**Folding crop-spraying quadcopter, 10 L**

**Who and why**
- Small growers and spraying contractors with terraces, paddies and wet ground that a tractor can't enter. Today they spray by knapsack.
- They want a four-rotor drone that one person can carry, fill and fly.

**What it must do**
- Carry 10 L (10 kg) of spray liquid. Take-off mass at most 25 kg, the operators' legal class.
- Empty a full tank in one flight, within 5 minutes.
- Treat a strip at least 2.5 m wide.
- Full thrust at least 1.8 times the full weight.

**Transport**
- Folds by hand, without tools, to stand on its own feet within 1,600 x 800 mm.

**Loads and surroundings**
- Hard landings at 3 times its full weight.
- A 10 N push on the far end of the spraying gear.
- Spray mist, fertiliser, dust and daily rinsing; the electrics stay dry.
- One hand-pulled disconnect cuts all power.

**Must fit**
- The tank's outlet takes a standard G1/4 fitting.

**Volume and cost**
- 200 a year.
- Parts and labour under €4,000 each; all tooling together under €20,000.

**Maker**
- A light-machinery firm with CNC mills and lathes, sheet and tube work, welding, a composites bench, 3D printers, finishing and an assembly hall. Castings, mouldings, forgings, extrusions, electronics and drive parts come from regional suppliers.

The designer's answer:

## What 25 kg in the air asks for

The dry machine is budgeted at 12.6 kg with batteries, so it takes off at 22.6 kg. The structure is sized for the full 25 kg.

- **Thrust:** 125 N a rotor gives 500 N, against 245 N of weight.
- **Landing:** 3 x 25 x 9.81 = 736 N, or 184 N a leg.
- **Spraying:** four 110-015 tips pass about 0.6 L/min each at 3 bar. That is 2.4 L/min, so 10 L takes 4.2 minutes.

## Wide in the field, narrow in the truck

| Choice | Taken | Rejected, and why |
|---|---|---|
| Arms | fold level, 135°, beside the body | Fixed: the motors alone span 919 + 84 = 1,003 mm, over the 800 limit. Folded down: the mount reaches 369 mm past the joint, whose axis is only 332 mm above ground |
| Nozzles | boom under the body, outer tips 2.2 m apart | Under the motors: 919 mm apart, a poor start for a 2.5 m strip |
| Boom | tips fold up and back | One piece: 2.23 m long |
| Tank | hung under the body, with a side spout | On the deck: it takes the batteries' place and puts 10 kg above the rotor arms |
| Plates and tubes | aluminium | Carbon saves about 0.29 kg in the arm tubes (0.70 kg x 1.1/2.7), which the mass limit doesn't need and the cost limit would have to pay for |
| Supply | 44.4 V | 22.2 V doubles the hover current to 144 A |

The motors stand on a 1,300 mm diagonal. With 710 mm propellers, neighbouring discs clear each other by 209 mm.

## Rotors: torque, current, minutes

- **Hover at 22.6 kg:** 55 N through a 0.396 m² disc needs 419 W of ideal power. Four rotors at about 52% overall efficiency draw 3.2 kW, or 72 A.
- **Batteries:** two 22.2 V, 8 Ah packs in series hold 355 Wh. Using 80% gives 5.3 minutes at constant full weight.
- **Hover torque at 25 kg:** 487 W / 0.7 at 3,500 rpm is 1.9 N m. The motor is rated at 2.4.
- **Full thrust:** 1,419 W / 0.7 at 5,000 rpm is 3.9 N m, against a peak of 4. At 120 rpm/V that is 3.9 / 0.080 = 49 A a motor, within the 80 A controller.

Each motor is a bought stator and magnet set in our own carrier and bell. Two 6901 bearings carry a 12 mm shaft. A snap ring passes the 125 N of thrust into the lower one.

The carbon blades are bought. Each pivots on an 8 mm pin held by the hub and a top plate. A 38 g blade, its mass centre taken at 160 mm, pulls 0.038 x 524² x 0.16 = 1.7 kN at full speed. That is why hub and plate are 7075.

## Arms that fold and still hold a motor level

The 30 x 1.5 mm tube is most heavily bent at the root clamp's face: 125 N x 492 mm = 61 N m. Over 912 mm³ this gives 67 MPa, against a yield of about 240. The clamp's saddles are 45 mm apart, so the outer one pulls with 125 x 541 / 45 = 1.5 kN on two M3 screws.

At the fold the moment is 40 N m. A stepped 6 and 8 mm pin stands 23.5 mm to one side of the tube. A sprung 9 mm plunger on the other side drives a 1:10 taper into the tongue, which draws the faces shut without play. A disc spring and an acetal washer hold a folded arm in place by friction. The pin's bending stress is estimated at 140 MPa, still to be tested.

The joint's face and its two holes must agree within 0.02 mm, so that any tongue locks in any fork.

## A boom just above the ground

The boom rises 6.5° outward. Its root is 20 x 2 mm tube, the rest 16 x 1. The inner nozzle bodies lie along the boom, which keeps their tips 41 mm above the ground. A 10 N push at the end stresses the thin tube most at the inner nozzle's key hole, 300 mm out: 10 N x 625 mm = 6.3 N m over about 124 mm³ is 50 MPa.

## Liquid: air out, spray in

The tank's floor funnels to a central outlet. The spout's roof is level with the tank's, so air leaves by the filler. The drawn volume is estimated at 10.35 L. Four M5 screws and a strap hold the tank.

A bought diaphragm pump, up to 5 L/min and 5 bar, feeds the nozzles through 8 and 6 mm push-in hoses. The thin hose passes beside the boom's fold in a free loop.

## Keeping the electrics dry

Walls stand in slots in the lower plate and press a foam strip from 1.5 to 1 mm under the deck. Sealant closes the corner seams, and the leads through deck and wall have closed grommets, sealed sockets or, for the aerial, a screwed bulkhead.

Arm leads run inside the tubes and through a 22 mm bore in the hinge. Two loose turns in each tube give 75 mm of slack; folding draws 55. The series link between the packs is a red plug on the outside, and pulling it cuts every drive.

## Making 200 a year with three moulds

| Pieces | Material | Process and what it asks |
|---|---|---|
| Plates, walls, trays | aluminium 6061-T6, 1.5 and 2 mm | laser-cut flat, no bends; anodised |
| Arms, legs, skids, rails, boom | 6061-T6 tube | sawn, drilled in jigs |
| Clamps, hinges, mounts, tees, sockets | 6061-T6 | milled; inside corners fit the cutters |
| Carrier, bell | 6061-T6 | turned, then milled |
| Rotor ring | mild steel | turned, painted |
| Hub, hub plate | 7075-T6 | milled; laser-cut and reamed |
| Shafts, pins, locks | stainless 303 | turned; the shaft's seats ground |
| Tank | HDPE | rotomoulded, a cheap tool for a hollow shape |
| Necks; screw caps | HDPE; acetal | turned; the necks spin-welded |
| Skid caps | EPDM | compression-moulded |
| Nozzle caps | acetal | injection-moulded, then tapped |
| Power board | FR4 | six heavy copper layers |

Motor sets, blades, controllers, packs, pump, nozzles, fittings and screws are bought.

## Building and opening it

Lower clamps, posts, walls and leg sockets go on the lower plate first, then the arms, each in two finished halves, and the upper clamps. Legs, tank, rails with the pump, and skids follow. The board goes in, and the deck closes over it. Boom, hoses, propellers and packs come last.

For service the packs and trays come off and the deck lifts; every lead to it has a loop. The strainer lifts out of the filler.

To fold, the user folds the booms, turns each hub across its arm, lays the blades back, then swings the arms in.

## Check against the brief

- **10 L:** not shown. The drawn 10.35 L leaves 3.5%, which shrinkage and a thick wall can use up; the mould must allow for both, and the first tank be filled.
- **25 kg:** open until weighed. The mass budget's 22.6 kg leaves under a tenth, so the parts' masses must be added up first. Empty, one person carries 12.6 kg.
- **One tank a flight, within 5 minutes:** 4.2 minutes of spraying against 5.3 of hover. To be tested, since the flight to the field uses the same margin; how far that may be is still to be calculated.
- **2.5 m strip:** to be tested. The inner tips are 1.09 m apart and the outer gaps 0.56 m, so the middle may be thin; a spraying height that evens it out must be found.
- **Thrust 1.8 times the weight:** to be tested. 500 N is 2.25 times the weight at 22.6 kg and 2.04 at 25 kg. But 5,000 rpm at 120 rpm/V takes 42 of the 44.4 V before any losses, so sagging batteries will give less. 1.8 times 25 kg takes 4,700 rpm, or 39 V; the packs' sag and the windings' loss must be set against that.
- **Folded within 1,600 x 800 mm:** met, about 1,375 x 670 over boom and blades. No tools.
- **Hard landing:** not shown. On an even landing the skid sees 184 N x 51 mm / 166 mm³ = 56 MPa, the leg's bolt hole about 65. On one skid both double, and the hole's edge, at up to three times the 130, can pass the yield of 240: the leg needs a thicker wall there. The 2 mm floor plate round the leg sockets and the tank's fixings, at 294 N, are not worked out and must be before release.
- **10 N on the boom:** met by calculation for a push up or down. The rails are the worst place, at 59 MPa across their bolt holes and up to about 180 at the holes' edges, against 240. A sideways push is to be calculated for fold and rails, then tested.
- **Dry electrics:** to be tested. The strap's two slots in the floor stay open as drains, and need baffles against spray from below. The 9 mm bush round each motor's three 3 mm wires is open too, and must be sealed. The fan draws mist and dust through the coils, so their coating and the bearings' seals must be specified against fertiliser.
- **One disconnect:** met, the red link plug, which carries all current.
- **G1/4 outlet:** met, a 13.16 mm port of 1.337 mm pitch in the cap.
- **Cost and tooling:** not costed; parts, labour and tools need quotes before release. Aluminium for carbon, turned necks and caps, and only three moulds serve it.

Still open:

- Full thrust draws about 200 A (4 x 49 = 196 A), for seconds only. A 150 A fuse would run at 1.31 times its rating, which a fuse of this kind carries for a minute or more, while the packs can feed that current for 2.4 minutes (8 Ah / 196 A). So the fuse is a 200 A one, loaded to 98%, and is there for a short. The terminals and the 150 A plugs still run above their lasting ratings. If anything in this line fails in flight, all four rotors stop and up to 25 kg falls, so terminals and plugs with a lasting rating above 196 A are needed, and the fuse, leads, terminals and plugs have to be tested for heat at that current.

- Peak torque has only 3% in hand. Limiting thrust to 110 N a rotor, 1.8 times 25 kg, would leave about 15%.
- The outer nozzles touch the ground at just under 5° of roll. The boom must rise more, or the buyer say how level the landing spots are.
- The hinges need probing on the mill to hold 0.02 mm.

design.py (build123d, millimetres) builds the pieces and their assembly, and ends with product, the parts list, where each made piece names the folder of its shop programs. Its other words: bodies: what moves as one, the first standing still; joins: how the copies of a body hold; joints: a tree, each at 0 in the pose drawn; stops: copies that meet at the end of a range; springs: their two ends; cables: drawn only; order: each copy with the way it comes from, and how far; show: about six seconds of the product at work; bends: pressed aside as the other moves; carries: the load of its use; yearly: how many are made in a year; spec: the ratings, loads, sizes and flows of such a product; drives: what moves each axis; tools: tool points with their payload; balances: it walks, flies, swims or balances; tolerances: datums, sizes and fits that matter, by piece. Part 1 of 4:

FILE: design.py
"""Folding crop-spraying quadcopter, 10 L. The filler is at +x and the boom lies along y."""

import functools
from math import atan, cos, degrees, hypot, pi, radians, sin, sqrt, tan
from types import SimpleNamespace

from build123d import *


M3_CLEAR, M4_CLEAR, M5_CLEAR = 3.4, 4.5, 5.5
M3_FIT, M4_FIT, END_PLAY = 3.05, 4.1, 0.5  # for screws that clock a tube; an arm's tubes stop short of their sockets' floors, so that the holes line up
LEAD_IN = 0.5
BOND = 0.15  # play of a drawn tube in a bonded socket

# Body
BODY, BODY_CORNER, BODY_Z, BODY_INSIDE = 290, 24, 306, 48
PLATE, WALL, WALL_SET, WALL_LONG, CORNER_WIDE = 2, 1.5, 2, 236.8, 34
SEAL_WIDE, SEAL_THICK, SEAL_GAP = 3, 1.5, 1  # a foam strip between the walls and the deck
TAB, TAB_PLAY, TAB_X = 16, 0.3, (-88, -8, 88)
FLOOR_Z = BODY_Z + PLATE
DECK_Z = FLOOR_Z + BODY_INSIDE
TOP_Z = DECK_Z + PLATE
WALL_Y = BODY / 2 - WALL_SET
CORNER_R = (BODY - BODY_CORNER) / sqrt(2) - WALL_SET
POST, POST_X, POST_TAP = 8, 108, 9  # corner posts
POST_Y = WALL_Y - WALL - POST / 2
SPACER_D, SPACER_X, SPACER_STUD = 6, 65, 14  # the studs stand out under the body
GROMMET_HOLE, GROMMET_BORE = 12, 9
DECK_GROMMET, WALL_GROMMET_Y = (-108, 64), -60
DECK_LEADS, WALL_LEADS = ((-1.8, 3), (1.8, 2.5)), ((-1.8, 5), (3, 2.5))  # place and diameter of each lead in its grommet

# Arms: x runs outward from the middle of the body
ARM_ANGLES = (315, 45, 135, 225)
ARM_Z = FLOOR_Z + BODY_INSIDE / 2
ARM_D, ARM_WALL, ARM_START = 30, 1.5, 102
CLAMP_R, CLAMP_WIDE, CLAMP_THICK, CLAMP_GAP, CLAMP_PITCH = (109, 154), 48, 8, 1, 40
CROWN_WIDE, CROWN_PITCH, CROWN_TAP, CLAMP_SHOULDER, CLAMP_WEB = 24, 16, 7.5, 17, 4
CLAMP_MID, CLAMP_LONG = sum(CLAMP_R) / 2, CLAMP_R[1] - CLAMP_R[0] + CLAMP_THICK
FOLD_R, MOTOR_R = 328, 650
ARM_FOLD_END = 135  # each arm folds level, until it lies along the body
# The pin's lug lies at y = ear and is root long, the lock's at y = -ear and is heel long. Both run from low to top in z; slot and web are the fork's gap and what fills it.
ARM_HINGE = SimpleNamespace(tube=ARM_D, sleeve=34, flats=33, roll=0, long=50, collar=10, bore=22, bolt=40, ear=23.5, lug=6.5, root=18, heel=11, low=-16, top=10,
                            slot=(-10, 4), web=(-9.8, 3.5), stop=ARM_FOLD_END, pin=6, shoulder=8, lock=9, tab=5, guide=7.5, wire=0.8, free=16.5)
LUG_GAP, LUG_BLEND, SLOT_SAW, LOCK_PLAY, CLIP_THICK, PIN_HEAD = 0.5, 4.2, 40, 0.2, 0.6, 1.5
RUNNING = 0.03  # play of a pin in a reamed hole
HINGE_PLACE = 0.02  # how far the joint's face and the holes of pin and lock may stray from each other
LOCK_TAPER, LOCK_RESERVE, LOCK_ROOF, LOCK_STEM, LOCK_RELIEF, LOCK_COILS = 1 / 10, 1, 1.5, 3.6, (1.1, 2.3), 5  # the reserve is travel that takes up wear
KNOB_D, KNOB_HIGH, KNOB_COLLAR, KNOB_RIM = 12, 7.5, 6, 2.5  # DIN 466, M3
DISC_D, DISC_BORE, DISC_THICK, DISC_HIGH = 12.5, 6.2, 0.7, 0.8  # DIN 2093, A 12.5: 1 high when free, 600 N as fitted
PIN_GRIP, PIN_FLATS, PIN_STUD, PIN_RELIEF = 3, 6, 9.5, (1.3, 3.8)

# Motor mount: x from the motor's axis
MOUNT_BACK, MOUNT_FRONT, MOUNT_WIDE, MOUNT_HIGH, MOUNT_WALL, MOUNT_ROOF = -58, 47, 48, 36, 2, 3
NECK_END, NECK_BOLT, TUBE_END, BAY_BACK = -82, -73, -44, -40
PINCH_X, PINCH_Z, EAR_WIDE, EAR_LOW, SLIT = -77, -19.5, 13, -23, 2.5  # the pinch screw stands at the slit's open end and takes 0.6 N m
PINCH_PLAY = 0.08  # play of the arm's tube in the open neck
COVER_HOLES = [(x, y) for x in (BAY_BACK + 2, MOUNT_FRONT - 5) for y in (-19, 19)]
ESC, ESC_X, ESC_TAP, PHASE_AT = (66, 35, 14), 5, 8, (3, -8)
ESC_HOLES = [(x, y) for x in (-24, 24) for y in (-11, 11)]

# Motor, 36 slots and 42 magnets: z from the mount's roof
CAN_D, CAN_HIGH, RING_WALL, RING_Z = 84, 33, 1.5, (4, 26.5)
STATOR_D, STATOR_BORE, STATOR_Z, SLOTS, POLES, AIR_GAP = 76, 48, (6, 24), 36, 42, 0.5
BEARING_D, BEARING_BORE, BEARING_WIDE, BEARING_Z = 24, 12, 6, (6, 19)  # 6901
BEARING_SEAT, JOURNAL = BEARING_D + 0.02, BEARING_BORE + 0.006  # H7 and k5: only the turning rings are tight
RACE_SPACER = (15, BEARING_BORE + 0.2, BEARING_Z[1] - BEARING_Z[0] - BEARING_WIDE)
CARRIER_FLANGE, CARRIER_SHOULDER, CARRIER_BORE = 3, 51, 21
CARRIER_HIGH = BEARING_Z[1] + BEARING_WIDE
MOTOR_PCD, MOTOR_TAP, VENT_R, VENT_D, VENTS, CORE_D, CORE_DEEP = 40, 9, 33, 12, 8, 7, 12
LID_D, LID_THICK, LID_Z, LID_PCD, LID_TAP = 34, 1, 3, 29, 7
BELL_Z, BELL_BOSS, BELL_TOP, BELL_SPIGOT, BELL_NOSE, BELL_HUB, BELL_PLAY = 30, 34, 35, 2.2, 15.5, 30, 0.05
FAN_R, FAN_Z, FAN_WIDE, FAN_WAYS = 32, 27, 8, 12  # a radial fan under the bell's closed top
SHAFT_END, SHAFT_HEAD, PILOT_D, PILOT_HIGH, PRESS = 3.5, 15, 10, 3, 0.03
RING_GROOVE, SNAP_THICK = 11.5, 1  # DIN 471, 12 x 1

# Propeller, 28 x 9.2 inch
ROTOR_ANGLES, ROTOR_HANDS = (38, 117, 48, 129), (1, -1, 1, -1)  # 1 turns anticlockwise
PIVOT_R, ROOT_WIDE, ROOT_THICK, ROOT_LONG = 38, 24, 6, 14
HUB_WIDE, HUB_THICK, HUB_TOP, HUB_PCD, HUB_STOP = 26, 4, 2.5, 23, 0.3
PIVOT_D, PIVOT_NOSE, PIVOT_PLAY, PIVOT_HEAD, PIVOT_STUD, WASHER_D, WASHER_THICK = 8, 5, 0.2, 11, 7, 20, 0.5  # the blades' friction pivots
HUB_BLOCK = ROOT_THICK + 2 * WASHER_THICK
BLADE_Z = BELL_TOP + HUB_THICK + HUB_BLOCK / 2
BLADE_CAMBER = 0.035
# from the pivot: station, leading edge, trailing edge, pitch angle, thickness, land at the edges, rise
BLADE = [(ROOT_LONG, 12, -12, 0, 6, 6, 0), (26, 14, -14, 4, 5.6, 3.6, 0), (40, 18, -22, 12, 5, 1.7, 0), (56, 22, -35, 17, 4.6, 0.9, 0.5),
         (80, 24, -40, 17, 4.4, 0.6, 1), (115, 24, -38, 14, 4.1, 0.5, 2), (160, 23, -31, 11, 3.7, 0.5, 3), (210, 21, -23, 8.5, 3.1, 0.5, 4.5),
         (255, 19, -15, 7, 2.6, 0.5, 6), (290, 17, -9, 6.5, 2.1, 0.5, 7), (308, 15, -5, 6, 1.8, 0.5, 7.5), (317, 11, 0, 6, 1.5, 0.5, 8)]

# Landing gear
SKID_Y, SKID_Z, SKID_LONG, LEG_X, LEG_SPLAY = 176, 11, 346, 122, 8
LEG_D, ROD_D, THIN_WALL, ROD_WALL = 16, 12, 1, 2
LEG_AXIS = (BODY_Z - SKID_Z) / cos(radians(LEG_SPLAY))
LEG_TOP_Y = SKID_Y - (BODY_Z - SKID_Z) * tan(radians(LEG_SPLAY))
SOCKET_D, SOCKET_FLATS, SOCKET_LONG, SOCKET_FLOOR, SOCKET_BOLT, SOCKET_FLANGE = 20, 19, 30, 5, 19, 3.5
SOCKET_HOLES = ((-6.5, 15), (6.5, 15))
SKID_TEE = SimpleNamespace(run=LEG_D, sleeve=20, long=36, branch=LEG_D, boss=20, flats=19, high=36, floor=10, bolt=24)
CROSS_TEE = SimpleNamespace(run=LEG_D, sleeve=20, long=24, branch=ROD_D, boss=16, flats=15, high=32, floor=10, bolt=22)
CAP_D, CAP_LONG, CAP_END = 2 * SKID_Z, 22, 3
CROSS_Z, RAIL_Z, RAIL_X, SIDE_RAIL_X, RAIL_LONG, SIDE_RAIL_LONG = 70, 57, 36, 85, 480, 360
EDGE_BREAK = 0.3  # on the side rail's ends
CROSS_Y = SKID_Y - (CROSS_Z - SKID_Z) * tan(radians(LEG_SPLAY))
CROSS_UP = (CROSS_Z - SKID_Z) / cos(radians(LEG_SPLAY))
SADDLE, SADDLE_HIGH = 10, 6  # saddles, and the clips that carry the pump's tray
CLIP_R, CLIP_WIDE, CLIP_EAR, CLIP_SCREW, CLIP_TOP = 8.5, 10, 15, 11, 6
TRAY_Z = RAIL_Z - CLIP_R
CLIP_SPOTS = [(-RAIL_X, -72, 0), (-RAIL_X, 68, 0), (RAIL_X, -72, 180), (RAIL_X, 68, 180), (SIDE_RAIL_X, -104, 0), (SIDE_RAIL_X, -44, 0)]

# Boom: x runs outward from its holder
BOOM_Y, BOOM_RISE = 194, 6.5
BOOM_ROOT_D, BOOM_ROOT_WALL, BOOM_ROOT, BOOM_D, BOOM_SOCKET = 20, 2, (-16, 292), 16, 16.25
BOOM_MID_START, BOOM_BOLT, BOOM_FOLD, BOOM_TIP, NOZZLE_X = 247, 278, 489, 925, (300, 905)
BOOM_HINGE = SimpleNamespace(tube=BOOM_D, sleeve=20, flats=19, roll=90, long=30, collar=6, bore=10, bolt=22, ear=15, lug=4.5, root=7, heel=7, low=-9.5, top=9.5,
                             slot=(-4.1, 4.1), web=(-4, 4), stop=None, pin=4, shoulder=4, groove=3.2, lock=6, tab=3.5, guide=5, wire=0.5, free=14)
STOW_WIDE, STOW_WALL, STOW_MOUTH, STOW_FOOT = 10, 0.5, 13, 9  # a spring clip on the inner nozzle's clamp holds the folded tip
HOLDER_WIDE, HOLDER_LONG, HOLDER_HIGH, HOLDER_GAP, HOLDER_WING, HOLDER_STEP = 92, 28, 14, 2, 9, 23
HOLDER_HOLES = [(x, y) for x in (-17, 17) for y in (-8, 8)] + [(0, 0)]  # the middle bolt clocks the boom
NOZZLE_CLAMP = [(-17, -9), (-17, 4), (-8, 12), (8, 12), (13, 6), (23, 6), (23, -8), (12, -17), (-9, -17)]
NOZZLE_CLAMP_WIDE, NOZZLE_PINCH, NOZZLE_DROP, NOZZLE_STUD, STUD_LONG, STUD_PIN, STUD_PIN_Z = 14, 17.5, 17, 8, 8.5, 3, 3.5
NOZZLE_TOP = NOZZLE_CLAMP[2][1]
NOZZLE_RUN, NOZZLE_PORT, NOZZLE_VALVE, NOZZLE_THREAD = 6.5, 22, 21, 16
INNER_OUTLET, OUTER_OUTLET = (48, 28), (0, 56)  # outward and downward from the clamp; the inner body lies along the boom, clear of the ground
GREEN_D, GREEN_HIGH, GREEN_WALL, GREEN_LOBES, GREEN_HOLE, GREEN_BOSS, GREEN_CORE, GREEN_TAP = 36, 12, 2, 8, 10.5, 20.5, 14.5, 6.4
TIP_FLANGE, TIP_SEAL, SQUEEZE, TIP_KEY, TIP_FLATS, TIP_KEY_LONG = 3, 1.5, 0.3, 7.6, 6.2, 4.5

# Tank
TANK_TOP, TANK_WALL, TANK_NUT_R, TANK_NUT_D = BODY_Z - 2, 3, 90, 7  # it hangs on four sealed nuts
# rows: z, from x, to x, half width, fullness (2 is an ellipse)
TANK = [(140, -30, 30, 30, 2), (149, -60, 60, 59, 2.1), (159, -89, 89, 87, 2.4), (171, -115, 115, 110, 2.8), (185, -136, 136, 127, 3.1),
        (200, -149, 149, 138, 3.4), (217, -156, 156, 144, 3.6), (236, -159, 159, 146, 3.6), (256, -160, 160, 146, 3.6),
        (275, -160, 160, 143, 3.5), (289, -159, 159, 140, 3.2), (299, -154, 154, 131, 3), (TANK_TOP, -143, 143, 118, 2.9)]
SPOUT = [(206, 96, 136, 16, 2.4), (220, 96, 165, 26, 2.6), (236, 96, 191, 32, 2.9), (252, 96, 211, 35, 3.2), (268, 96, 223, 37, 3.4), (286, 96, 230, 38, 3.4),
         (299, 96, 230, 37, 3.4), (TANK_TOP, 96, 227, 34, 3.4)]
FILLER_X, NECK_FLANGE, GASKET, CAP_WALL, GRIPS, GRIP_D, GRIP_DEEP = 194, 2, 2, 4, 12, 8, 1.3
# a neck and its cap: thread, pitch, bore, spigot in the tank, flange, height, sealing bead (diameter, height); the cap's crown and depth
FILLER_NECK = SimpleNamespace(d=56, pitch=2, bore=45, spigot=50, flange=64, high=14, bead=(49.6, 0.6), crown=2.5, deep=12.5)
OUTLET_NECK = SimpleNamespace(d=32, pitch=1.5, bore=22, spigot=26, flange=42, high=13, bead=None, crown=8, deep=10)
PORT_D, PORT_PITCH, VENT_HOLE = 13.16, 1.337, 4  # a G1/4 port
STRAINER_D, STRAINER_DEEP, STRAINER_FLANGE, STRAINER_SEAT = 44, 30, 48, 1.5  # a basket that lifts out of the filler
STRAP_X, STRAP_WIDE, STRAP_THICK, STRAP_Y = -34, 15, 1, 134
ELBOW_Z, ELBOW_TURN, ELBOW_ARM, HOSE_D, HOSE_WALL, THIN_HOSE_D, PUSH_IN = 105, -32, 24, 8, 1.25, 6, 12
SUCTION_WAY, FEED_WAY = [(98, -52, 101), (134, -18, 90), (96, 34, 80)], [(-68, CROSS_Y, 84), (-23, 290, 65), (-3, 395, 58)]

# Pump and its controller
PUMP_Z, PUMP_CAN, PUMP_Y, PUMP_HEAD, PUMP_PORT_Y, PUMP_PORT_X, PUMP_PORT_UP = 73, 42, (-62, 8, 54), 48, 40, 40, 4
PUMP_FEET, PUMP_PAD = [(x, y) for x in (-17, 17) for y in (-44, -4)], 3
TEE_X, TEE_ARM = -84, 20
CONTROLLER, CONTROLLER_AT, CONTROLLER_EARS = (28, 56, 16), (61, -74), 33

# Electrics inside the body
BOARD, BOARD_CORNER_R, BOARD_THICK, BOARD_POST = 112, 64, 2, 8
BOARD_HOLES = [(x, y) for x in (-20, 20) for y in (-50, 50)]
BOARD_TOP = FLOOR_Z + BOARD_POST + BOARD_THICK
XT60, XT30 = SimpleNamespace(long=17, pins=15, wide=15.5, high=8.2, pitch=7.2), SimpleNamespace(long=15.5, pins=14, wide=10, high=5.2, pitch=5)
MR60 = SimpleNamespace(long=17, wide=19, high=8.2, pitch=3.3)  # the pitch is that of its wires
PLUG_LONG, PLUG_NOSE = 12, 7
TERMINAL, TERMINAL_AT, TERMINAL_HOLE, FEED_AT, FEED_PITCH = (12, 12, 10), (-47, 17), 5.3, (0, -44), 2.5
FUSE, FUSE_X, FUSE_HOLES = (20, 56, 16), -130, 44
PILOT, PILOT_PAD = (54, 39, 15), 3
RECEIVER, RECEIVER_AT, COAX_X, COAX_D, COAX_PLUG = (40, 24, 11), (-2, -116), 12, 2.4, 5

# On the deck
PACK, PACK_Y, PACK_PAD, PACK_EDGE = (160, 66, 50), 64, 4, 7
SHELF_LONG, SHELF_WINDOW, RISER_WIDE = 176, (72, 36), 22  # each pack's tray stands on two risers, and its straps run between tray and deck
SHELF_Z = TOP_Z + PLATE
PACK_Z = SHELF_Z + WALL + PACK_PAD
BAND_X, BAND_WIDE = 55, 19
POWER_AT, POWER_D, POWER_HOLE, POWER_PIN, POWER_NOSE, POWER_DEEP, POWER_LONG, POWER_FLANGE = (-114, 22), 13, 12, 7, 9, 11, 24, 2
AERIAL_AT, AERIAL_HIGH, AERIAL_HOLE = (21, -134), 104, 6.5
LAMP, LAMP_AT = (24, 24, 14), (-85, 120)
BALANCE_PLUG, BALANCE_SPOTS = (20, 22, 9), ((-142, -56, TOP_Z + 4.5), (-162, 40, TOP_Z))
LINK_PLUG, LINK_AT, LINK_LEAN = (12, 22, 34), (-188, 0, 308), 25
MAST_AT, MAST_D, MAST_WALL, MAST_TOP, MAST_PIVOT = (-54, 126), 6, 1.5, 512, 29
BASE_LONG, BASE_WIDE, BASE_THICK, BASE_HOLES, BASE_FORK, BASE_HIGH = 30, 14, 4, 22, 13, MAST_PIVOT + 5  # the mast's folding foot
FOOT_D, FOOT_TONGUE, FOOT_HIGH, FOOT_FLOOR, FOOT_SHOULDER = 10, 5, 28, 12, 9
THUMB_COLLAR, THUMB_LONG = 6, 10  # DIN 464, M3
SEAT_D, SEAT_THICK, SEAT_BOSS, PUCK_D, PUCK_HIGH = 40, 2, 12, 54, 11

UP, DOWN = (Align.CENTER, Align.CENTER, Align.MIN), (Align.CENTER, Align.CENTER, Align.MAX)
CUT = Mode.SUBTRACT


def polar(radius, angle):
    return radius * cos(radians(angle)), radius * sin(radians(angle))


def turned(x, y, angle):
    return x * cos(radians(angle)) - y * sin(radians(angle)), x * sin(radians(angle)) + y * cos(radians(angle))


def half_section(*corners):
    """Half the section of a round piece about Z, from (radius, z) corners."""
    with BuildSketch(Plane.XZ) as section:
        Polygon(*corners, align=None)
    return section.sketch


SIDES = (0, 90, 180, 270)
POST_SPOTS = [turned(x, -POST_Y, a) for a in SIDES for x in (-POST_X, POST_X)]
SPACER_SPOTS = [(x, y) for x in (-SPACER_X, SPACER_X) for y in (-POST_Y, POST_Y)]
CLAMP_SPOTS = [turned(r, y, a) for a in ARM_ANGLES for r in CLAMP_R for y in (-CLAMP_PITCH / 2, CLAMP_PITCH / 2)]
SHELF_SPOTS, CROWN_SPOTS = [[turned(r, y, a) for a in ARM_ANGLES for y in (-CROWN_PITCH / 2, CROWN_PITCH / 2)] for r in CLAMP_R]
SHELF_HOLES = [(x, y - PACK_Y) for x, y in SHELF_SPOTS if y > 0]
KEY_SPOTS = [polar(CLAMP_R[0], a) for a in ARM_ANGLES]
SOCKET_SPOTS = [turned(x + u, v - LEG_TOP_Y, a) for a in (0, 180) for x in (-LEG_X, LEG_X) for u, v in SOCKET_HOLES]
TANK_SPOTS = [polar(TANK_NUT_R, a) for a in SIDES]
BASE_SPOTS = [(MAST_AT[0], MAST_AT[1] + y) for y in (-BASE_HOLES / 2, BASE_HOLES / 2)]
POWER_SPOTS = [(POWER_AT[0], y) for y in (-POWER_AT[1], POWER_AT[1])]
FUSE_SPOTS = [(FUSE_X, y) for y in (-FUSE_HOLES / 2, FUSE_HOLES / 2)]
TERMINAL_SPOTS = [(TERMINAL_AT[0], s * TERMINAL_AT[1]) for s in (1, -1)]  # plus, minus
MOTOR_SPOTS = [polar(MOTOR_PCD / 2, a + 45) for a in SIDES]
CORE_SPOTS = [polar(MOTOR_PCD / 2 - 1, a) for a in SIDES]
VENT_SPOTS = [polar(VENT_R, k * 360 / VENTS) for k in range(VENTS)]
LID_SPOTS = [polar(LID_PCD / 2, a) for a in (0, 112.5, 247.5)]
HUB_SPOTS = [polar(HUB_PCD / 2, a + 45) for a in SIDES]
PIVOT_SPOTS = [(-PIVOT_R, 0), (PIVOT_R, 0)]
TRAY_SPOTS = [(x + CLIP_SCREW * cos(radians(a)), y) for x, y, a in CLIP_SPOTS]
CONTROLLER_SPOTS = [(CONTROLLER_AT[0], CONTROLLER_AT[1] + y) for y in (-CONTROLLER_EARS, CONTROLLER_EARS)]
RAIL_SPOTS = [(x, y) for x in (-RAIL_X, RAIL_X, SIDE_RAIL_X) for y in (-CROSS_Y, CROSS_Y)]


# ---------------------------------------------------------------- body

def body_plate():
    """The outline that deck and lower plate share."""
    with BuildSketch() as plate:
        Rectangle(BODY, BODY)
        chamfer(plate.vertices(), BODY_CORNER)
        fillet(plate.vertices(), 4)
        with Locations(*POST_SPOTS, *SPACER_SPOTS):
            Circle(M3_CLEAR / 2, mode=CUT)
    return plate.sketch


def make_lower_plate():
    with BuildPart() as plate:
        extrude(body_plate(), PLATE, dir=(0, 0, 1))
        with BuildSketch():
            for spots, d in ((CLAMP_SPOTS + KEY_SPOTS + BOARD_HOLES + FUSE_SPOTS, M3_CLEAR), (SOCKET_SPOTS, M4_CLEAR), (TANK_SPOTS, M5_CLEAR)):
                with Locations(*spots):
                    Circle(d / 2)
            with PolarLocations(WALL_Y - WALL / 2, 4), Locations(*[(0, x) for x in TAB_X]):
                Rectangle(WALL + TAB_PLAY, TAB + TAB_PLAY)
            with PolarLocations(CORNER_R - WALL / 2, 4, 45):
                Rectangle(WALL + TAB_PLAY, TAB + TAB_PLAY)
            with Locations((STRAP_X, -STRAP_Y), (STRAP_X, STRAP_Y)):  # they also drain the body
                SlotOverall(STRAP_WIDE + 4, 3)
        extrude(amount=PLATE, mode=CUT)
    return plate.part


def make_deck():
    """The roof of the electrics: a screw, socket or grommet fills each of its holes."""
    with BuildPart() as deck:
        extrude(body_plate(), PLATE, dir=(0, 0, 1))
        with BuildSketch():
            for spots, d in ((SHELF_SPOTS + CROWN_SPOTS + BASE_SPOTS, M3_CLEAR), (POWER_SPOTS, POWER_HOLE), ([AERIAL_AT], AERIAL_HOLE), ([DECK_GROMMET], GROMMET_HOLE)):
                with Locations(*spots):
                    Circle(d / 2)
        extrude(amount=PLATE, mode=CUT)
    return deck.part


def wall_outline(long, tabs):
    """Its tabs stand in the lower plate, and its top edge presses the deck's seal."""
    # a bead of sealant closes the corner seams and the gaps round the arms
    with BuildSketch() as outline:
        with Locations((0, -SEAL_GAP / 2)):
            Rectangle(long, BODY_INSIDE - SEAL_GAP)
        with Locations(*[(x, -BODY_INSIDE / 2) for x in tabs]):
            Rectangle(TAB, 2 * PLATE - TAB_PLAY)
    return outline.sketch


def make_deck_seal():
    with BuildPart() as seal:
        for out, mode in ((SEAL_WIDE - WALL, Mode.ADD), (-WALL, CUT)):
            with BuildSketch():
                Rectangle(2 * (WALL_Y + out), 2 * (WALL_Y + out))
                Rectangle(2 * (CORNER_R + out), 2 * (CORNER_R + out), rotation=45, mode=Mode.INTERSECT)
            extrude(amount=SEAL_THICK, mode=mode)
    return seal.part


def make_side_wall():
    with BuildPart() as wall:
        extrude(wall_outline(WALL_LONG, TAB_X), WALL, dir=(0, 0, 1))
        with Locations((-POST_X, 0), (POST_X, 0)):
            Hole(M3_CLEAR / 2)
    return wall.part


def make_cable_wall():
    with BuildPart() as wall:
        add(make_side_wall())
        with Locations((WALL_GROMMET_Y, 0)):
            Hole(GROMMET_HOLE / 2)
    return wall.part


def make_corner_wall():
    with BuildPart() as wall:
        extrude(wall_outline(CORNER_WIDE, [0]), WALL, dir=(0, 0, 1))
        Hole(ARM_D / 2 + 0.25)
    return wall.part


def make_corner_post():
    with BuildPart() as post:
        with BuildSketch():
            RectangleRounded(POST, POST, 1)
        extrude(amount=BODY_INSIDE / 2, both=True)
        with Locations((0, 0, BODY_INSIDE / 2), Location((0, 0, -BODY_INSIDE / 2), (180, 0, 0))):
            Hole(1.5, POST_TAP)
        Cylinder(1.5, POST, rotation=(90, 0, 0), mode=CUT)
    return post.part


def make_spacer():
    r = SPACER_D / 2
    with BuildPart() as spacer:
        revolve(half_section((0, -SPACER_STUD), (1.1, -SPACER_STUD), (1.5, 0.4 - SPACER_STUD), (1.5, -1.1), (1.15, -1.1), (1.15, 0), (r, 0),
                             (r, BODY_INSIDE), (0, BODY_INSIDE)), Axis.Z)
        with Locations((0, 0, BODY_INSIDE)):
            Hole(1.5, POST_TAP)
    return spacer.part


def root_clamp(hole):
    """Half a clamp, lying below the arm's axis, which is X. Webs tie its two saddles, so that the arm's moment goes into the plates as shear."""
    with BuildPart() as clamp:
        with BuildSketch(Plane.YZ):
            with Locations((0, -CLAMP_GAP / 2)):
                Rectangle(CLAMP_WIDE, (BODY_INSIDE - CLAMP_GAP) / 2, align=(Align.CENTER, Align.MAX))
            Circle(ARM_D / 2, mode=CUT)
        extrude(amount=CLAMP_LONG / 2, both=True)
        with BuildSketch():
            RectangleRounded(CLAMP_LONG - 2 * CLAMP_THICK, CLAMP_WIDE - 2 * CLAMP_WEB, 6.2)
        extrude(amount=-BODY_INSIDE / 2, mode=CUT)
        with GridLocations(CLAMP_LONG - CLAMP_THICK, CLAMP_PITCH, 2, 2):
            Hole(hole / 2)
    return clamp.part


def make_lower_clamp():
    with BuildPart() as clamp:
        add(root_clamp(3))
        with Locations((CLAMP_R[0] - CLAMP_MID, 0)):  # for the key screw, which clocks the tube
            Hole(1.5)
    return clamp.part


def make_upper_clamp():
    """Its crown carries the deck; the clamp screws bear on its shoulders."""
    with BuildPart() as clamp:
        add(root_clamp(M3_CLEAR))
        with Locations((0, 0, -CLAMP_SHOULDER)), GridLocations(0, CROWN_WIDE + 20, 1, 2):
            Box(CLAMP_LONG, 20, 20, align=DOWN, mode=CUT)
        with Locations((0, 0, -BODY_INSIDE / 2)), GridLocations(CLAMP_LONG - CLAMP_THICK, CROWN_PITCH, 2, 2):
            Cylinder(1.5, CROWN_TAP, align=UP, mode=CUT)
    return clamp.part


# ---------------------------------------------------------------- tubes

Y_WAY, Z_WAY = (0, 1, 0), (0, 0, 1)
LEG_WAY, PLUMB_WAY = (0, *polar(1, -LEG_SPLAY)), (sin(radians(BOOM_RISE)), 0, cos(radians(BOOM_RISE)))
CROSS_HALF = LEG_X - CROSS_TEE.floor
# diameter, wall, from x, to x, cross holes (x, direction)
TUBES = {
    "inner arm": (ARM_D, ARM_WALL, ARM_START, FOLD_R - ARM_HINGE.collar - END_PLAY, [(FOLD_R - ARM_HINGE.bolt, Y_WAY)]),
    "outer arm": (ARM_D, ARM_WALL, FOLD_R + ARM_HINGE.collar + END_PLAY, MOTOR_R + TUBE_END - END_PLAY,
                  [(FOLD_R + ARM_HINGE.bolt, Y_WAY), (MOTOR_R + NECK_BOLT, Y_WAY)]),
    "leg": (LEG_D, THIN_WALL, SKID_TEE.floor, LEG_AXIS - SOCKET_FLOOR, [(x, Y_WAY) for x in (SKID_TEE.bolt, CROSS_UP, LEG_AXIS - SOCKET_BOLT)]),
    "skid": (LEG_D, THIN_WALL, -SKID_LONG / 2, SKID_LONG / 2, [(-LEG_X, Y_WAY), (LEG_X, Y_WAY)]),
    "cross tube": (ROD_D, ROD_WALL, -CROSS_HALF, CROSS_HALF, [(s * (LEG_X - CROSS_TEE.bolt), LEG_WAY) for s in (-1, 1)]
                   + [(s * x, Z_WAY) for s in (-1, 1) for x in (RAIL_X, SIDE_RAIL_X)]),
    "rail": (ROD_D, ROD_WALL, -RAIL_LONG / 2, RAIL_LONG / 2, [(-CROSS_Y, Z_WAY), (CROSS_Y, Z_WAY)]),
    "side rail": (ROD_D, ROD_WALL, -SIDE_RAIL_LONG / 2, SIDE_RAIL_LONG / 2, [(-CROSS_Y, Z_WAY), (CROSS_Y, Z_WAY)]),
    "boom root": (BOOM_ROOT_D, BOOM_ROOT_WALL, *BOOM_ROOT, [(0, PLUMB_WAY), (BOOM_BOLT, Z_WAY)]),
    "boom middle": (BOOM_D, THIN_WALL, BOOM_MID_START, BOOM_FOLD - BOOM_HINGE.collar, [(BOOM_BOLT, Z_WAY), (BOOM_FOLD - BOOM_HINGE.bolt, Y_WAY)]),
    "boom tip": (BOOM_D, THIN_WALL, BOOM_FOLD + BOOM_HINGE.collar, BOOM_TIP, [(BOOM_FOLD + BOOM_HINGE.bolt, Y_WAY)]),
    "mast": (MAST_D, MAST_WALL, FOOT_FLOOR, MAST_TOP - SEAT_THICK - TOP_Z - MAST_PIVOT, []),
    "link hose": (HOSE_D, HOSE_WALL, TEE_X + TEE_ARM - PUSH_IN, PUSH_IN - PUMP_PORT_X, []),
}


def cross_hole(d):
    """The arms' bolts are fitted, since they hold the motors level."""
    return M3_FIT if d == ARM_D else M3_CLEAR


def tube(name):
    d, wall, start, end, holes = TUBES[name]
    with BuildPart() as length:
        with BuildSketch(Plane.YZ.offset(start)):
            Circle(d / 2)
            Circle(d / 2 - wall, mode=CUT)
        extrude(amount=end - start)
        for x, way in holes:
            with Locations(Plane((x, 0, 0), z_dir=way)):
                Cylinder(cross_hole(d) / 2, 2 * d, mode=CUT)
    return length.part


def make_inner_arm():
    with BuildPart() as arm:
        add(tube("inner arm"))
        with Locations((CLAMP_R[0], 0, 0)):
            Cylinder(M3_FIT / 2, ARM_D, align=DOWN, mode=CUT)
    return arm.part


def make_outer_arm():
    return tube("outer arm")


def make_leg():
    return tube("leg")


def make_skid():
    return tube("skid")


def make_cross_tube():
    return tube("cross tube")


def make_rail():
    return tube("rail")


def make_side_rail():
    """Its ends lie open to the hand."""
    with BuildPart() as rail:
        add(tube("side rail"))
        chamfer(rail.faces().filter_by(Plane.YZ).edges(), EDGE_BREAK)
    return rail.part


def make_boom_root():
    with BuildPart() as root:
        add(tube("boom root"))
        with Locations(Plane.YZ.offset(BOOM_ROOT[1])):
            Hole(BOOM_SOCKET / 2, BOOM_ROOT[1] - BOOM_MID_START)
    return root.part


def nozzle_tube(name, x):
    """The key screw of a nozzle's clamp enters its upper wall."""
    with BuildPart() as length:
        add(tube(name))
        with Locations((x, 0, 0)):
            Cylinder(M4_FIT / 2, BOOM_D, align=UP, mode=CUT)
    return length.part


def make_boom_middle():
    return nozzle_tube("boom middle", NOZZLE_X[0])


def make_boom_tip():
    return nozzle_tube("boom tip", NOZZLE_X[1])


def make_mast():
    return tube("mast")


def make_link_hose():
    return tube("link hose")


# ---------------------------------------------------------------- folding joints

def sleeve_outline(d, flats):
    """A round sleeve with a flat on each side for its cross bolt."""
    with BuildSketch() as outline:
        Circle(d / 2)
        Rectangle(flats, d, mode=Mode.INTERSECT)
    return outline.sketch


def tube_seat(d, deep, play=BOND):
    """A tube's socket with its lead-in, sunk from z = 0."""
    r = (d + play) / 2
    return half_section((0, 0), (r + LEAD_IN, 0), (r, -LEAD_IN), (r, -deep), (0, -deep))


def hinge_side(h):
    """Half the width of the collar, from which the lugs stand out."""
    return h.ear - h.lug - LUG_GAP


def slot_end(h):
    """Where the centre of the side cutter stops in the fork. The edge that it leaves is the fold's stop; without a stop it runs right through."""
    y = hinge_side(h) - LUG_GAP + SLOT_SAW / 2
    if h.stop is None:
        return -h.root, y + LUG_GAP
    return sqrt((SLOT_SAW / 2) ** 2 - (y - h.ear - h.lug) ** 2) - h.lug * tan(radians(h.stop / 2)), y


def lock_sizes(h):
    """Heights are from the top of the tongue's tab, in which the lock's taper seats."""
    r = (h.lock - RUNNING) / 2
    top = h.top - h.low - h.tab
    return SimpleNamespace(z=h.low + h.tab, r=r, taper=lambda z: r + (z - LOCK_RESERVE) * LOCK_TAPER / 2, stroke=h.tab, roof=top - LOCK_ROOF, knob=top + LOCK_RESERVE,
                           coil=h.lock - 0.5, fitted=top - LOCK_ROOF - h.guide)


def hinge_half(h, pin_lug, lock_lug):
    """The sleeve lies along -X from the joint's face; each lug is given by its span in z."""
    side = hinge_side(h)
    with BuildPart() as half:
        extrude(Plane.YZ * Rot(0, 0, h.roll) * sleeve_outline(h.sleeve, h.flats), h.long, dir=(-1, 0, 0))
        for s, back, (low, top) in ((1, h.root, pin_lug), (-1, h.heel, lock_lug)):
            with BuildSketch(Plane.YZ) as collar:
                add(sleeve_outline(h.sleeve, h.flats), h.roll)
                with Locations((s * side / 2, (h.low + h.top) / 2)):
                    Rectangle(side, h.top - h.low)
                if h.top < h.flats / 2:
                    fillet([v for v in collar.vertices() if 0 < s * v.X < side - 1], LUG_BLEND)
            extrude(amount=-back)
            with BuildSketch(Plane.XY.offset(low)) as lug:
                with Locations(((h.lug - back) / 2, s * h.ear)):
                    Rectangle(h.lug + back, 2 * h.lug)
                fillet(lug.vertices().group_by(Axis.X)[-1], h.lug - LUG_GAP)
                with Locations((-back / 2, s * side)):
                    Rectangle(back, 2 * LUG_GAP)
            extrude(amount=top - low)
        revolve(Pos(-h.long, 0, 0) * Rot(0, -90, 0) * tube_seat(h.tube, h.long - h.collar), Axis.X, mode=CUT)
        Cylinder(h.bore / 2, 2 * h.long, rotation=(0, 90, 0), mode=CUT)
        with Locations((-h.bolt, 0, 0)):
            Cylinder(cross_hole(h.tube) / 2, h.sleeve, rotation=(90 + h.roll, 0, 0), mode=CUT)
        with Locations((0, h.ear)):
            Hole(h.pin / 2)
    return half.part


def hinge_fork(h):
    """Two cheeks carry the pin, and a barrel guides the lock."""
    lock, (x, y) = lock_sizes(h), slot_end(h)
    with BuildPart() as fork:
        add(hinge_half(h, (h.low, h.top), (lock.z + LOCK_PLAY, h.top)))
        with BuildSketch(Plane.XY.offset(h.slot[0])), Locations((x + SLOT_SAW / 2, y)):
            SlotCenterToCenter(SLOT_SAW, SLOT_SAW)
        extrude(amount=h.slot[1] - h.slot[0], mode=CUT)
        with Locations((0, h.ear)):
            Cylinder(h.shoulder / 2, h.sleeve, align=DOWN, mode=CUT)
        with Locations((0, -h.ear, lock.z + lock.roof)):
            Cylinder(h.lock / 2, h.sleeve, align=DOWN, mode=CUT)
            Hole((LOCK_STEM + LOCK_PLAY) / 2)
    return fork.part


def hinge_tongue(h):
    """Its sleeve lies along +X. The tab with the lock's seat lies low, where thrust pulls on the joint."""
    lock = lock_sizes(h)
    with BuildPart() as tongue:
        add(mirror(hinge_half(h, h.web, (h.low, lock.z)), Plane.YZ, mode=Mode.PRIVATE))
        with Locations((0, -h.ear, h.low)):
            Cone(lock.taper(-h.tab), lock.taper(0), h.tab, align=UP, mode=CUT)
    return tongue.part


def make_arm_fork():
    return hinge_fork(ARM_HINGE)


def make_arm_tongue():
    return hinge_tongue(ARM_HINGE)


def make_boom_fork():
    return hinge_fork(BOOM_HINGE)


def make_boom_tongue():
    return hinge_tongue(BOOM_HINGE)


PIN_FOOT, PIN_STEP = ARM_HINGE.low - PIN_GRIP, ARM_HINGE.top + DISC_HIGH - 0.3
PIN_TIP = [(1.9, PIN_STEP + PIN_STUD), (2.5, PIN_STEP + PIN_STUD - 0.6)]
PIN_SHANK = [corner for d, high, low in ((ARM_HINGE.pin, PIN_STEP, ARM_HINGE.web[0]), (ARM_HINGE.shoulder, ARM_HINGE.web[0], PIN_FOOT))
             for r in [(d - RUNNING) / 2] for corner in ((r - 0.2, high), (r, high - 0.2), (r, low))]


def make_arm_pin():
    """Its shoulder passes the lower cheek. A disc spring under the M5 nut draws it, and the tongue, against the friction washer: a folded arm stays put."""
    wide, root = PIN_RELIEF
    with BuildPart() as pin:
        revolve(half_section((0, PIN_STEP + PIN_STUD), *PIN_TIP, (2.5, PIN_STEP + wide), (root / 2, PIN_STEP + wide), (root / 2, PIN_STEP), *PIN_SHANK, (0, PIN_FOOT)), Axis.Z)
        with Locations((0, 0, PIN_FOOT)), GridLocations(0, PIN_FLATS + 4, 1, 2):
            Box(ARM_HINGE.shoulder, 4, PIN_GRIP, align=UP, mode=CUT)
    return pin.part


def make_friction_washer():
    return ring(DISC_D, DISC_BORE, WASHER_THICK)


def make_disc_spring():
    with BuildPart() as spring:
        revolve(half_section((DISC_D / 2, 0), (DISC_D / 2, DISC_THICK), (DISC_BORE / 2, DISC_HIGH), (DISC_BORE / 2, DISC_HIGH - DISC_THICK)), Axis.Z)
    return spring.part


def make_boom_pin():
    h = BOOM_HINGE
    r, groove, clip = (h.pin - RUNNING) / 2, h.groove / 2, -h.flats - 0.1
    with BuildPart() as pin:
        revolve(half_section((0, PIN_HEAD), (r + 1.2, PIN_HEAD), (r + 1.5, PIN_HEAD - 0.3), (r + 1.5, 0), (r, 0), (r, clip), (groove, clip), (groove, clip - 0.7),
                             (r, clip - 0.7), (r, clip - 1.9), (r - 0.3, clip - 2.2), (0, clip - 2.2)), Axis.Z)
    return pin.part


def lock_outline(h):
    """From the stud down to the body, and from the nose up to it. The spring's guide meets the barrel's roof at the end of the stroke."""
    lock, nose = lock_sizes(h), LEAD_IN - h.tab
    end, stop, guide = lock.knob + KNOB_HIGH - LEAD_IN, lock.roof - lock.stroke, lock.coil / 2 - h.wire - 0.05
    return ([(1.1, end), (1.5, end - 0.4), (1.5, lock.knob), (LOCK_STEM / 2, lock.knob), (LOCK_STEM / 2, stop), (guide, stop), (guide, h.guide), (lock.r, h.guide)],
            [(lock.taper(nose) - LEAD_IN, nose), (lock.taper(nose + LEAD_IN), nose + LEAD_IN), (lock.r, LOCK_RESERVE)])


def lock_plunger(h):
    """Captive in the fork. Its spring drives the self-locking taper into the tongue, which draws the joint's faces shut; a pull on the knob frees it."""
    stem, nose = lock_outline(h)
    with BuildPart() as plunger:
        revolve(half_section((0, stem[0][1]), *stem, *nose[::-1], (0, nose[0][1])), Axis.Z)
        with Locations((0, 0, lock_sizes(h).knob)):  # the thread's relief
            add(ring(LOCK_STEM, *LOCK_RELIEF[::-1]), mode=CUT)
    return plunger.part


def lock_spring(h):
    lock = lock_sizes(h)
    return ring(lock.coil, lock.coil - 2 * h.wire, lock.fitted)


def make_arm_lock():
    return lock_plunger(ARM_HINGE)


def make_boom_lock():
    return lock_plunger(BOOM_HINGE)


def make_arm_spring():
    return lock_spring(ARM_HINGE)


def make_boom_spring():
    return lock_spring(BOOM_HINGE)


def make_lock_knob():
    neck = KNOB_HIGH - KNOB_RIM
    with BuildPart() as knob:
        revolve(half_section((1.5, 0), (KNOB_COLLAR / 2, 0), (KNOB_COLLAR / 2, neck), (KNOB_D / 2, neck), (KNOB_D / 2, KNOB_HIGH), (1.5, KNOB_HIGH)), Axis.Z)
    return knob.part


# ---------------------------------------------------------------- motor mount and motor

MOUNT_LOW = PLATE - MOUNT_HIGH / 2
SINK_SPOTS = [(ESC_X + x, y) for x, y in ESC_HOLES]
PHASE_SOCKET = Location((*PHASE_AT, ESC[2]), (0, 0, 180))


def mount_plan():
    with BuildSketch() as plan:
        with Locations(((MOUNT_BACK + MOUNT_FRONT) / 2, 0)):
            RectangleRounded(MOUNT_FRONT - MOUNT_BACK, MOUNT_WIDE, 3)
    return plan.sketch


def make_motor_mount():
    h = ARM_HINGE
    with BuildPart() as mount:
        extrude(Pos(0, 0, MOUNT_LOW) * mount_plan(), MOUNT_HIGH - PLATE, dir=(0, 0, 1))
        with BuildSketch(Plane.YZ.offset(MOUNT_BACK)) as neck:
            add(sleeve_outline(h.sleeve, h.flats))
            Rectangle(EAR_WIDE, -EAR_LOW, align=(Align.CENTER, Align.MAX))
            fillet([v for v in neck.vertices() if abs(abs(v.X) - EAR_WIDE / 2) < 0.01 and v.Y > EAR_LOW + 1], 3.2)
        extrude(amount=NECK_END - MOUNT_BACK)
        with BuildSketch(Plane.XY.offset(MOUNT_LOW)) as bay:  # for the motor's controller
            with Locations(((BAY_BACK + MOUNT_FRONT - MOUNT_WALL) / 2, 0)):
                Rectangle(MOUNT_FRONT - MOUNT_WALL - BAY_BACK, MOUNT_WIDE - 2 * MOUNT_WALL)
            with Locations(*COVER_HOLES):
                Rectangle(8, 8, mode=CUT)
            fillet([v for v in bay.vertices() if abs(v.Y) > 20 or not BAY_BACK + 1 < v.X < MOUNT_FRONT - 3], 4.2)
        extrude(amount=MOUNT_HIGH - PLATE - MOUNT_ROOF, mode=CUT)
        revolve(Pos(NECK_END, 0, 0) * Rot(0, -90, 0) * tube_seat(ARM_D, TUBE_END - NECK_END, PINCH_PLAY), Axis.X, mode=CUT)
        with Locations(Plane.YZ.offset(TUBE_END)):
            Cylinder(h.bore / 2, BAY_BACK - TUBE_END + 1, align=UP, mode=CUT)
        with BuildSketch():
            with Locations((NECK_END, 0)):
                SlotOverall(2 * (MOUNT_BACK - NECK_END - 2), SLIT)
        extrude(amount=EAR_LOW, mode=CUT)
        with Locations((NECK_BOLT, 0, 0)):
            Cylinder(M3_FIT / 2, h.sleeve, rotation=(90, 0, 0), mode=CUT)
        with Locations(Location((PINCH_X, 0, PINCH_Z), (90, 0, 0))):
            Cylinder(1.5, EAR_WIDE, mode=CUT)
            Cylinder(M3_CLEAR / 2, EAR_WIDE, align=UP, mode=CUT)
        with BuildSketch():
            with Locations(*MOTOR_SPOTS):
                Circle(M4_CLEAR / 2)
            with Locations(VENT_SPOTS[0]):
                Circle(VENT_D / 2)
        extrude(amount=MOUNT_HIGH, mode=CUT)
        with Locations(*[(x, y, MOUNT_LOW) for x, y in COVER_HOLES]):
            Cylinder(1.5, POST_TAP, align=UP, mode=CUT)
    return mount.part


def make_mount_cover():
    with BuildPart() as cover:
        extrude(mount_plan(), PLATE, dir=(0, 0, 1))
        with Locations(*COVER_HOLES, *SINK_SPOTS):
            Hole(M3_CLEAR / 2)
    return cover.part


CARRIER_OUTSIDE = [((STATOR_BORE + PRESS) / 2 - LEAD_IN, CARRIER_HIGH), ((STATOR_BORE + PRESS) / 2, CARRIER_HIGH - LEAD_IN), ((STATOR_BORE + PRESS) / 2, STATOR_Z[0]),
                   (CARRIER_SHOULDER / 2, STATOR_Z[0]), (CARRIER_SHOULDER / 2, CARRIER_FLANGE), (CAN_D / 2, CARRIER_FLANGE), (CAN_D / 2, 0)]
CARRIER_LOWER = [(LID_D / 2 + 0.2, 0), (LID_D / 2 + 0.2, LID_Z), (BEARING_D / 2 + 0.3, LID_Z), (BEARING_SEAT / 2, LID_Z + 0.3),
                 (BEARING_SEAT / 2, BEARING_Z[0] + BEARING_WIDE), (CARRIER_BORE / 2, BEARING_Z[0] + BEARING_WIDE)]
CARRIER_UPPER = [(BEARING_D / 2 + 0.3, CARRIER_HIGH), (BEARING_SEAT / 2, CARRIER_HIGH - 0.3), (BEARING_SEAT / 2, BEARING_Z[1]), (CARRIER_BORE / 2, BEARING_Z[1])]


def make_stator_carrier():
    """The stator's seat is knurled."""
    with BuildPart() as carrier:
        revolve(half_section(*CARRIER_OUTSIDE, *CARRIER_LOWER, *CARRIER_UPPER[::-1]), Axis.Z)
        with Locations(*VENT_SPOTS):
            Hole(VENT_D / 2)
        with Locations(*MOTOR_SPOTS):
            Cylinder(2, MOTOR_TAP, align=UP, mode=CUT)
        with Locations(*[(x, y, LID_Z) for x, y in LID_SPOTS]):
            Cylinder(1.25, LID_TAP, align=UP, mode=CUT)
        with Locations(*[(x, y, CARRIER_HIGH) for x, y in CORE_SPOTS]):
            Hole(CORE_D / 2, CORE_DEEP)
    return carrier.part


def make_bearing_lid():
    with BuildPart() as lid:
        Cylinder(LID_D / 2, LID_THICK, align=UP)
        with Locations(*LID_SPOTS):
            Hole(1.35)
    return lid.part


RING_BORE = CAN_D - 2 * RING_WALL
BELL_UNDER = [((RING_BORE - BELL_PLAY) / 2 - 0.3, RING_Z[1] - BELL_SPIGOT), ((RING_BORE - BELL_PLAY) / 2, RING_Z[1] - BELL_SPIGOT + 0.3),
              ((RING_BORE - BELL_PLAY) / 2, RING_Z[1]), (CAN_D / 2, RING_Z[1])]
BELL_OVER = [(BELL_BOSS / 2, BELL_TOP), (BELL_BOSS / 2, CAN_HIGH), (CAN_D / 2 - 1.5, CAN_HIGH), (CAN_D / 2, CAN_HIGH - 1.5)]
# the rings of its hollow: inner diameter, outer diameter, z of the floor
BELL_HOLLOW = [(0, RING_BORE - 4, CARRIER_HIGH), (BELL_NOSE, RING_BORE - 4, CARRIER_HIGH + 1), (BELL_HUB, RING_BORE - 4, FAN_Z), (BELL_HUB, 2 * FAN_R, BELL_Z)]


def make_bell():
    """Its fan draws air in at the carrier's vents and up through the coils."""
    # bell, ring and magnets are balanced together to G2.5 with putty in the hollow
    low = BELL_UNDER[0][1]
    with BuildPart() as bell:
        revolve(half_section((0, BELL_TOP), *BELL_OVER, *BELL_UNDER[::-1], (0, low)), Axis.Z)
        for inner, outer, floor in BELL_HOLLOW:
            revolve(half_section((inner / 2, low), (outer / 2, low), (outer / 2, floor), (inner / 2, floor)), Axis.Z, mode=CUT)
        with Locations((0, 0, BELL_Z)), PolarLocations(CAN_D / 2, FAN_WAYS):
            Box(CAN_D - 2 * FAN_R + FAN_WIDE, FAN_WIDE, BELL_Z - low, align=DOWN, mode=CUT)
        with Locations((0, 0, BELL_TOP)):
            CounterBoreHole(BEARING_BORE / 2, SHAFT_HEAD / 2 + 0.25, BELL_TOP - CAN_HIGH)
        with Locations(*HUB_SPOTS):
            Hole(1.5)
    return bell.part

def make_rotor_ring():
    with BuildPart() as ring:
        revolve(half_section((CAN_D / 2, RING_Z[0]), (CAN_D / 2, RING_Z[1]), (RING_BORE / 2, RING_Z[1]), (RING_BORE / 2, RING_Z[0])), Axis.Z)
    return ring.part


SHAFT_STEM = [(BEARING_BORE / 2 - LEAD_IN, SHAFT_END), (JOURNAL / 2, SHAFT_END + LEAD_IN), (JOURNAL / 2, CARRIER_HIGH + 0.2),
              ((BEARING_BORE + PRESS) / 2, CARRIER_HIGH + 0.8), ((BEARING_BORE + PRESS) / 2, CAN_HIGH), (SHAFT_HEAD / 2, CAN_HIGH)]
SHAFT_TOP = [(PILOT_D / 2 - 0.4, BELL_TOP + PILOT_HIGH), (PILOT_D / 2 - 0.02, BELL_TOP + PILOT_HIGH - 0.4), (PILOT_D / 2 - 0.02, BELL_TOP - 0.2), (SHAFT_HEAD / 2, BELL_TOP - 0.2)]


def make_rotor_shaft():
    with BuildPart() as shaft:
        revolve(half_section((0, SHAFT_END), *SHAFT_STEM, *SHAFT_TOP[::-1], (0, BELL_TOP + PILOT_HIGH)), Axis.Z)
        with BuildSketch(Plane.XY.offset(BEARING_Z[0])):
            Circle(BEARING_BORE)
            Circle(RING_GROOVE / 2, mode=CUT)
        extrude(amount=-SNAP_THICK - 0.1, mode=CUT)
    return shaft.part


def make_stator():
    low, high = STATOR_Z
    with BuildPart() as stator:
        with BuildSketch(Plane.XY.offset(low)):
            Circle(STATOR_D / 2)
            Circle(STATOR_BORE / 2, mode=CUT)
            with PolarLocations(STATOR_D / 2, SLOTS, 180 / SLOTS):
                Rectangle(4, 1.6, mode=CUT)
        extrude(amount=high - low)
        with BuildSketch(Plane.XY.offset(low - 2)):  # the coils
            with PolarLocations((STATOR_D + STATOR_BORE) / 4 + 0.3, SLOTS):
                Rectangle(8.4, 4.2)
        extrude(amount=high - low + 4)
    return stator.part


def make_magnet_ring():
    with BuildPart() as magnets:
        with BuildSketch(Plane.XY.offset(STATOR_Z[0])):
            Circle(RING_BORE / 2 - 0.02)
            Circle(STATOR_D / 2 + AIR_GAP, mode=CUT)
            with PolarLocations(STATOR_D / 2 + AIR_GAP, POLES):
                Rectangle(3, 1, mode=CUT)
        extrude(amount=STATOR_Z[1] - STATOR_Z[0])
    return magnets.part


def make_inner_race():
    with BuildPart() as race:
        Cylinder(7.9, BEARING_WIDE, align=UP)
        Hole(BEARING_BORE / 2)
    return race.part


def make_outer_race():
    with BuildPart() as race:
        revolve(half_section((BEARING_D / 2, 0), (BEARING_D / 2, BEARING_WIDE), (10.2, BEARING_WIDE), (10.2, BEARING_WIDE - 0.3),
                             (7.95, BEARING_WIDE - 0.3), (7.95, 0.3), (10.2, 0.3), (10.2, 0)), Axis.Z)
    return race.part


def make_race_spacer():
    return ring(*RACE_SPACER)


def make_snap_ring():
    with BuildPart() as ring:
        with BuildSketch():
            Circle(7.6)
            Circle(RING_GROOVE / 2, mode=CUT)
            Rectangle(8, 1.5, align=(Align.MIN, Align.CENTER), mode=CUT)
        extrude(amount=SNAP_THICK)
    return ring.part


def make_motor_controller():
    """Its aluminium base is screwed to the cover on thermal paste: cover and mount are its heat sink, in the rotor's wash."""
    with BuildPart() as case:
        with BuildSketch():
            RectangleRounded(*ESC[:2], 2)
        extrude(amount=ESC[2])
        with Locations(*ESC_HOLES):
            Cylinder(1.5, ESC_TAP, align=UP, mode=CUT)
        add(PHASE_SOCKET * socket(MR60))
    return case.part


# ---------------------------------------------------------------- propeller

def hub_plan():
    with BuildSketch() as plan:
        SlotCenterToCenter(2 * PIVOT_R, HUB_WIDE)
    return plan.sketch


HUB_BLOCK_LONG = 2 * (PIVOT_R - ROOT_WIDE / 2 - HUB_STOP)


def make_hub():
    with BuildPart() as hub:
        extrude(hub_plan(), HUB_THICK, dir=(0, 0, 1))
        Box(HUB_BLOCK_LONG, HUB_WIDE, HUB_THICK + HUB_BLOCK, align=UP)  # its ends stop the blades
        Hole(PILOT_D / 2)
        with Locations(*HUB_SPOTS):
            Hole(M3_CLEAR / 2)
        with Locations(*PIVOT_SPOTS):
            Hole(PIVOT_D / 2)
    return hub.part


def make_hub_plate():
    with BuildPart() as plate:
        extrude(hub_plan(), HUB_TOP, dir=(0, 0, 1))
        Hole(PILOT_D / 2)
        with Locations(*HUB_SPOTS):
            Hole(M3_CLEAR / 2)
        with Locations(*PIVOT_SPOTS):
            Hole(PIVOT_NOSE / 2)
    return plate.part


def ring(outside, bore, thick):
    with BuildPart() as washer:
        Cylinder(outside / 2, thick, align=UP)
        Hole(bore / 2)
    return washer.part


HUB_HIGH = HUB_THICK + HUB_BLOCK + HUB_TOP
PIVOT_END, PIVOT_SHOULDER, PIVOT_STEP, PIVOT_RELIEF = HUB_HIGH + PIVOT_STUD, HUB_HIGH - 0.3, HUB_THICK + HUB_BLOCK - PIVOT_PLAY, (1.1, 3.1)
PIVOT_TIP = [(1.55, PIVOT_END), (2, PIVOT_END - 0.45)]
PIVOT_SHANK = [(PIVOT_NOSE / 2 - 0.32, PIVOT_SHOULDER), (PIVOT_NOSE / 2 - 0.02, PIVOT_SHOULDER - 0.3), (PIVOT_NOSE / 2 - 0.02, PIVOT_STEP),
               (PIVOT_D / 2 - 0.22, PIVOT_STEP), (PIVOT_D / 2 - 0.02, PIVOT_STEP - 0.2), (PIVOT_D / 2 - 0.02, HUB_THICK),
               ((PIVOT_D + PRESS) / 2, HUB_THICK - LEAD_IN), ((PIVOT_D + PRESS) / 2, 0), (PIVOT_HEAD / 2, 0)]


def make_blade_pin():
    """Knurled and pressed into the hub; the hub plate bears its nose. Its shoulders stop short, so that the M4 nut sets the blade's friction."""
    wide, root = PIVOT_RELIEF
    with BuildPart() as pin:
        revolve(half_section((0, PIVOT_END), *PIVOT_TIP, (2, PIVOT_SHOULDER + wide), (root / 2, PIVOT_SHOULDER + wide),
                             (root / 2, PIVOT_SHOULDER), *PIVOT_SHANK, (PIVOT_HEAD / 2, -PIN_HEAD), (0, -PIN_HEAD)), Axis.Z)
    return pin.part


def make_blade_washer():
    return ring(WASHER_D, PIVOT_D + PIVOT_PLAY, WASHER_THICK)


def aerofoil(x, lead, trail, pitch, thick, land, rise):
    """Points on the back and on the face of a blade's section, from the leading edge."""
    back, face = [], []
    for u in (0, 0.04, 0.12, 0.3, 0.55, 0.8, 1):
        y = lead + (trail - lead) * u
        mean = rise + y * tan(radians(pitch)) + 4 * u * (1 - u) * BLADE_CAMBER * (lead - trail) * (1 - land / thick)
        half = land / 2 + (thick - land) * 1.3 * sqrt(u) * (1 - u)
        back.append((x, y, mean + half))
        face.append((x, y, mean - half))
    return back, face


@functools.cache
def make_ccw_blade():
    """Carbon over foam, sold in balanced pairs. The root is solid laminate; its bonded steel bush is drawn as one with it"""
    sections = []
    for row in BLADE:
        back, face = aerofoil(*row)
        with BuildLine() as outline:
            Spline(*back)
            Line(back[-1], face[-1])
            Spline(*face[::-1])
            Line(face[0], back[0])
        sections.append(Face(outline.wire()))
    with BuildPart() as blade:
        loft(sections)
        with BuildSketch():
            Circle(ROOT_WIDE / 2)
            Rectangle(ROOT_LONG, ROOT_WIDE, align=(Align.MIN, Align.CENTER))
            Circle((PIVOT_D + PIVOT_PLAY) / 2, mode=CUT)
        extrude(amount=ROOT_THICK / 2, both=True)
    return blade.part


def make_cw_blade():
    with BuildPart() as blade:
        add(mirror(make_ccw_blade(), Plane.XZ, mode=Mode.PRIVATE))
    return blade.part


# ---------------------------------------------------------------- landing gear

def make_leg_socket():
    """The leg's axis is Z; the top face is cut to the splay."""
    top = Plane(Rot(LEG_SPLAY, 0, 0))
    with BuildPart() as socket:
        extrude(Rot(0, 0, 90) * sleeve_outline(SOCKET_D, SOCKET_FLATS), SOCKET_LONG, dir=(0, 0, -1))
        with BuildSketch(Plane.XY.offset(-SOCKET_FLANGE)) as flange:
            with Locations((0, -SOCKET_D / 2)):
                Rectangle(2 * SOCKET_HOLES[1][0] + 8, SOCKET_HOLES[1][1] + 4.5 + SOCKET_D / 2, align=(Align.CENTER, Align.MIN))
            fillet(flange.vertices().group_by(Axis.Y)[0], SOCKET_D / 2)
            fillet(flange.vertices().group_by(Axis.Y)[-1], 4)
        extrude(amount=10)
        split(bisect_by=top, keep=Keep.BOTTOM)
        revolve(Pos(0, 0, -SOCKET_LONG) * Rot(180, 0, 0) * tube_seat(LEG_D, SOCKET_LONG - SOCKET_FLOOR), Axis.Z, mode=CUT)
        with Locations((0, 0, -SOCKET_BOLT)):
            Cylinder(M3_CLEAR / 2, 2 * SOCKET_D, rotation=(90, 0, 0), mode=CUT)
        with Locations(top), Locations(*SOCKET_HOLES):
            Hole(2, 8)
    return socket.part
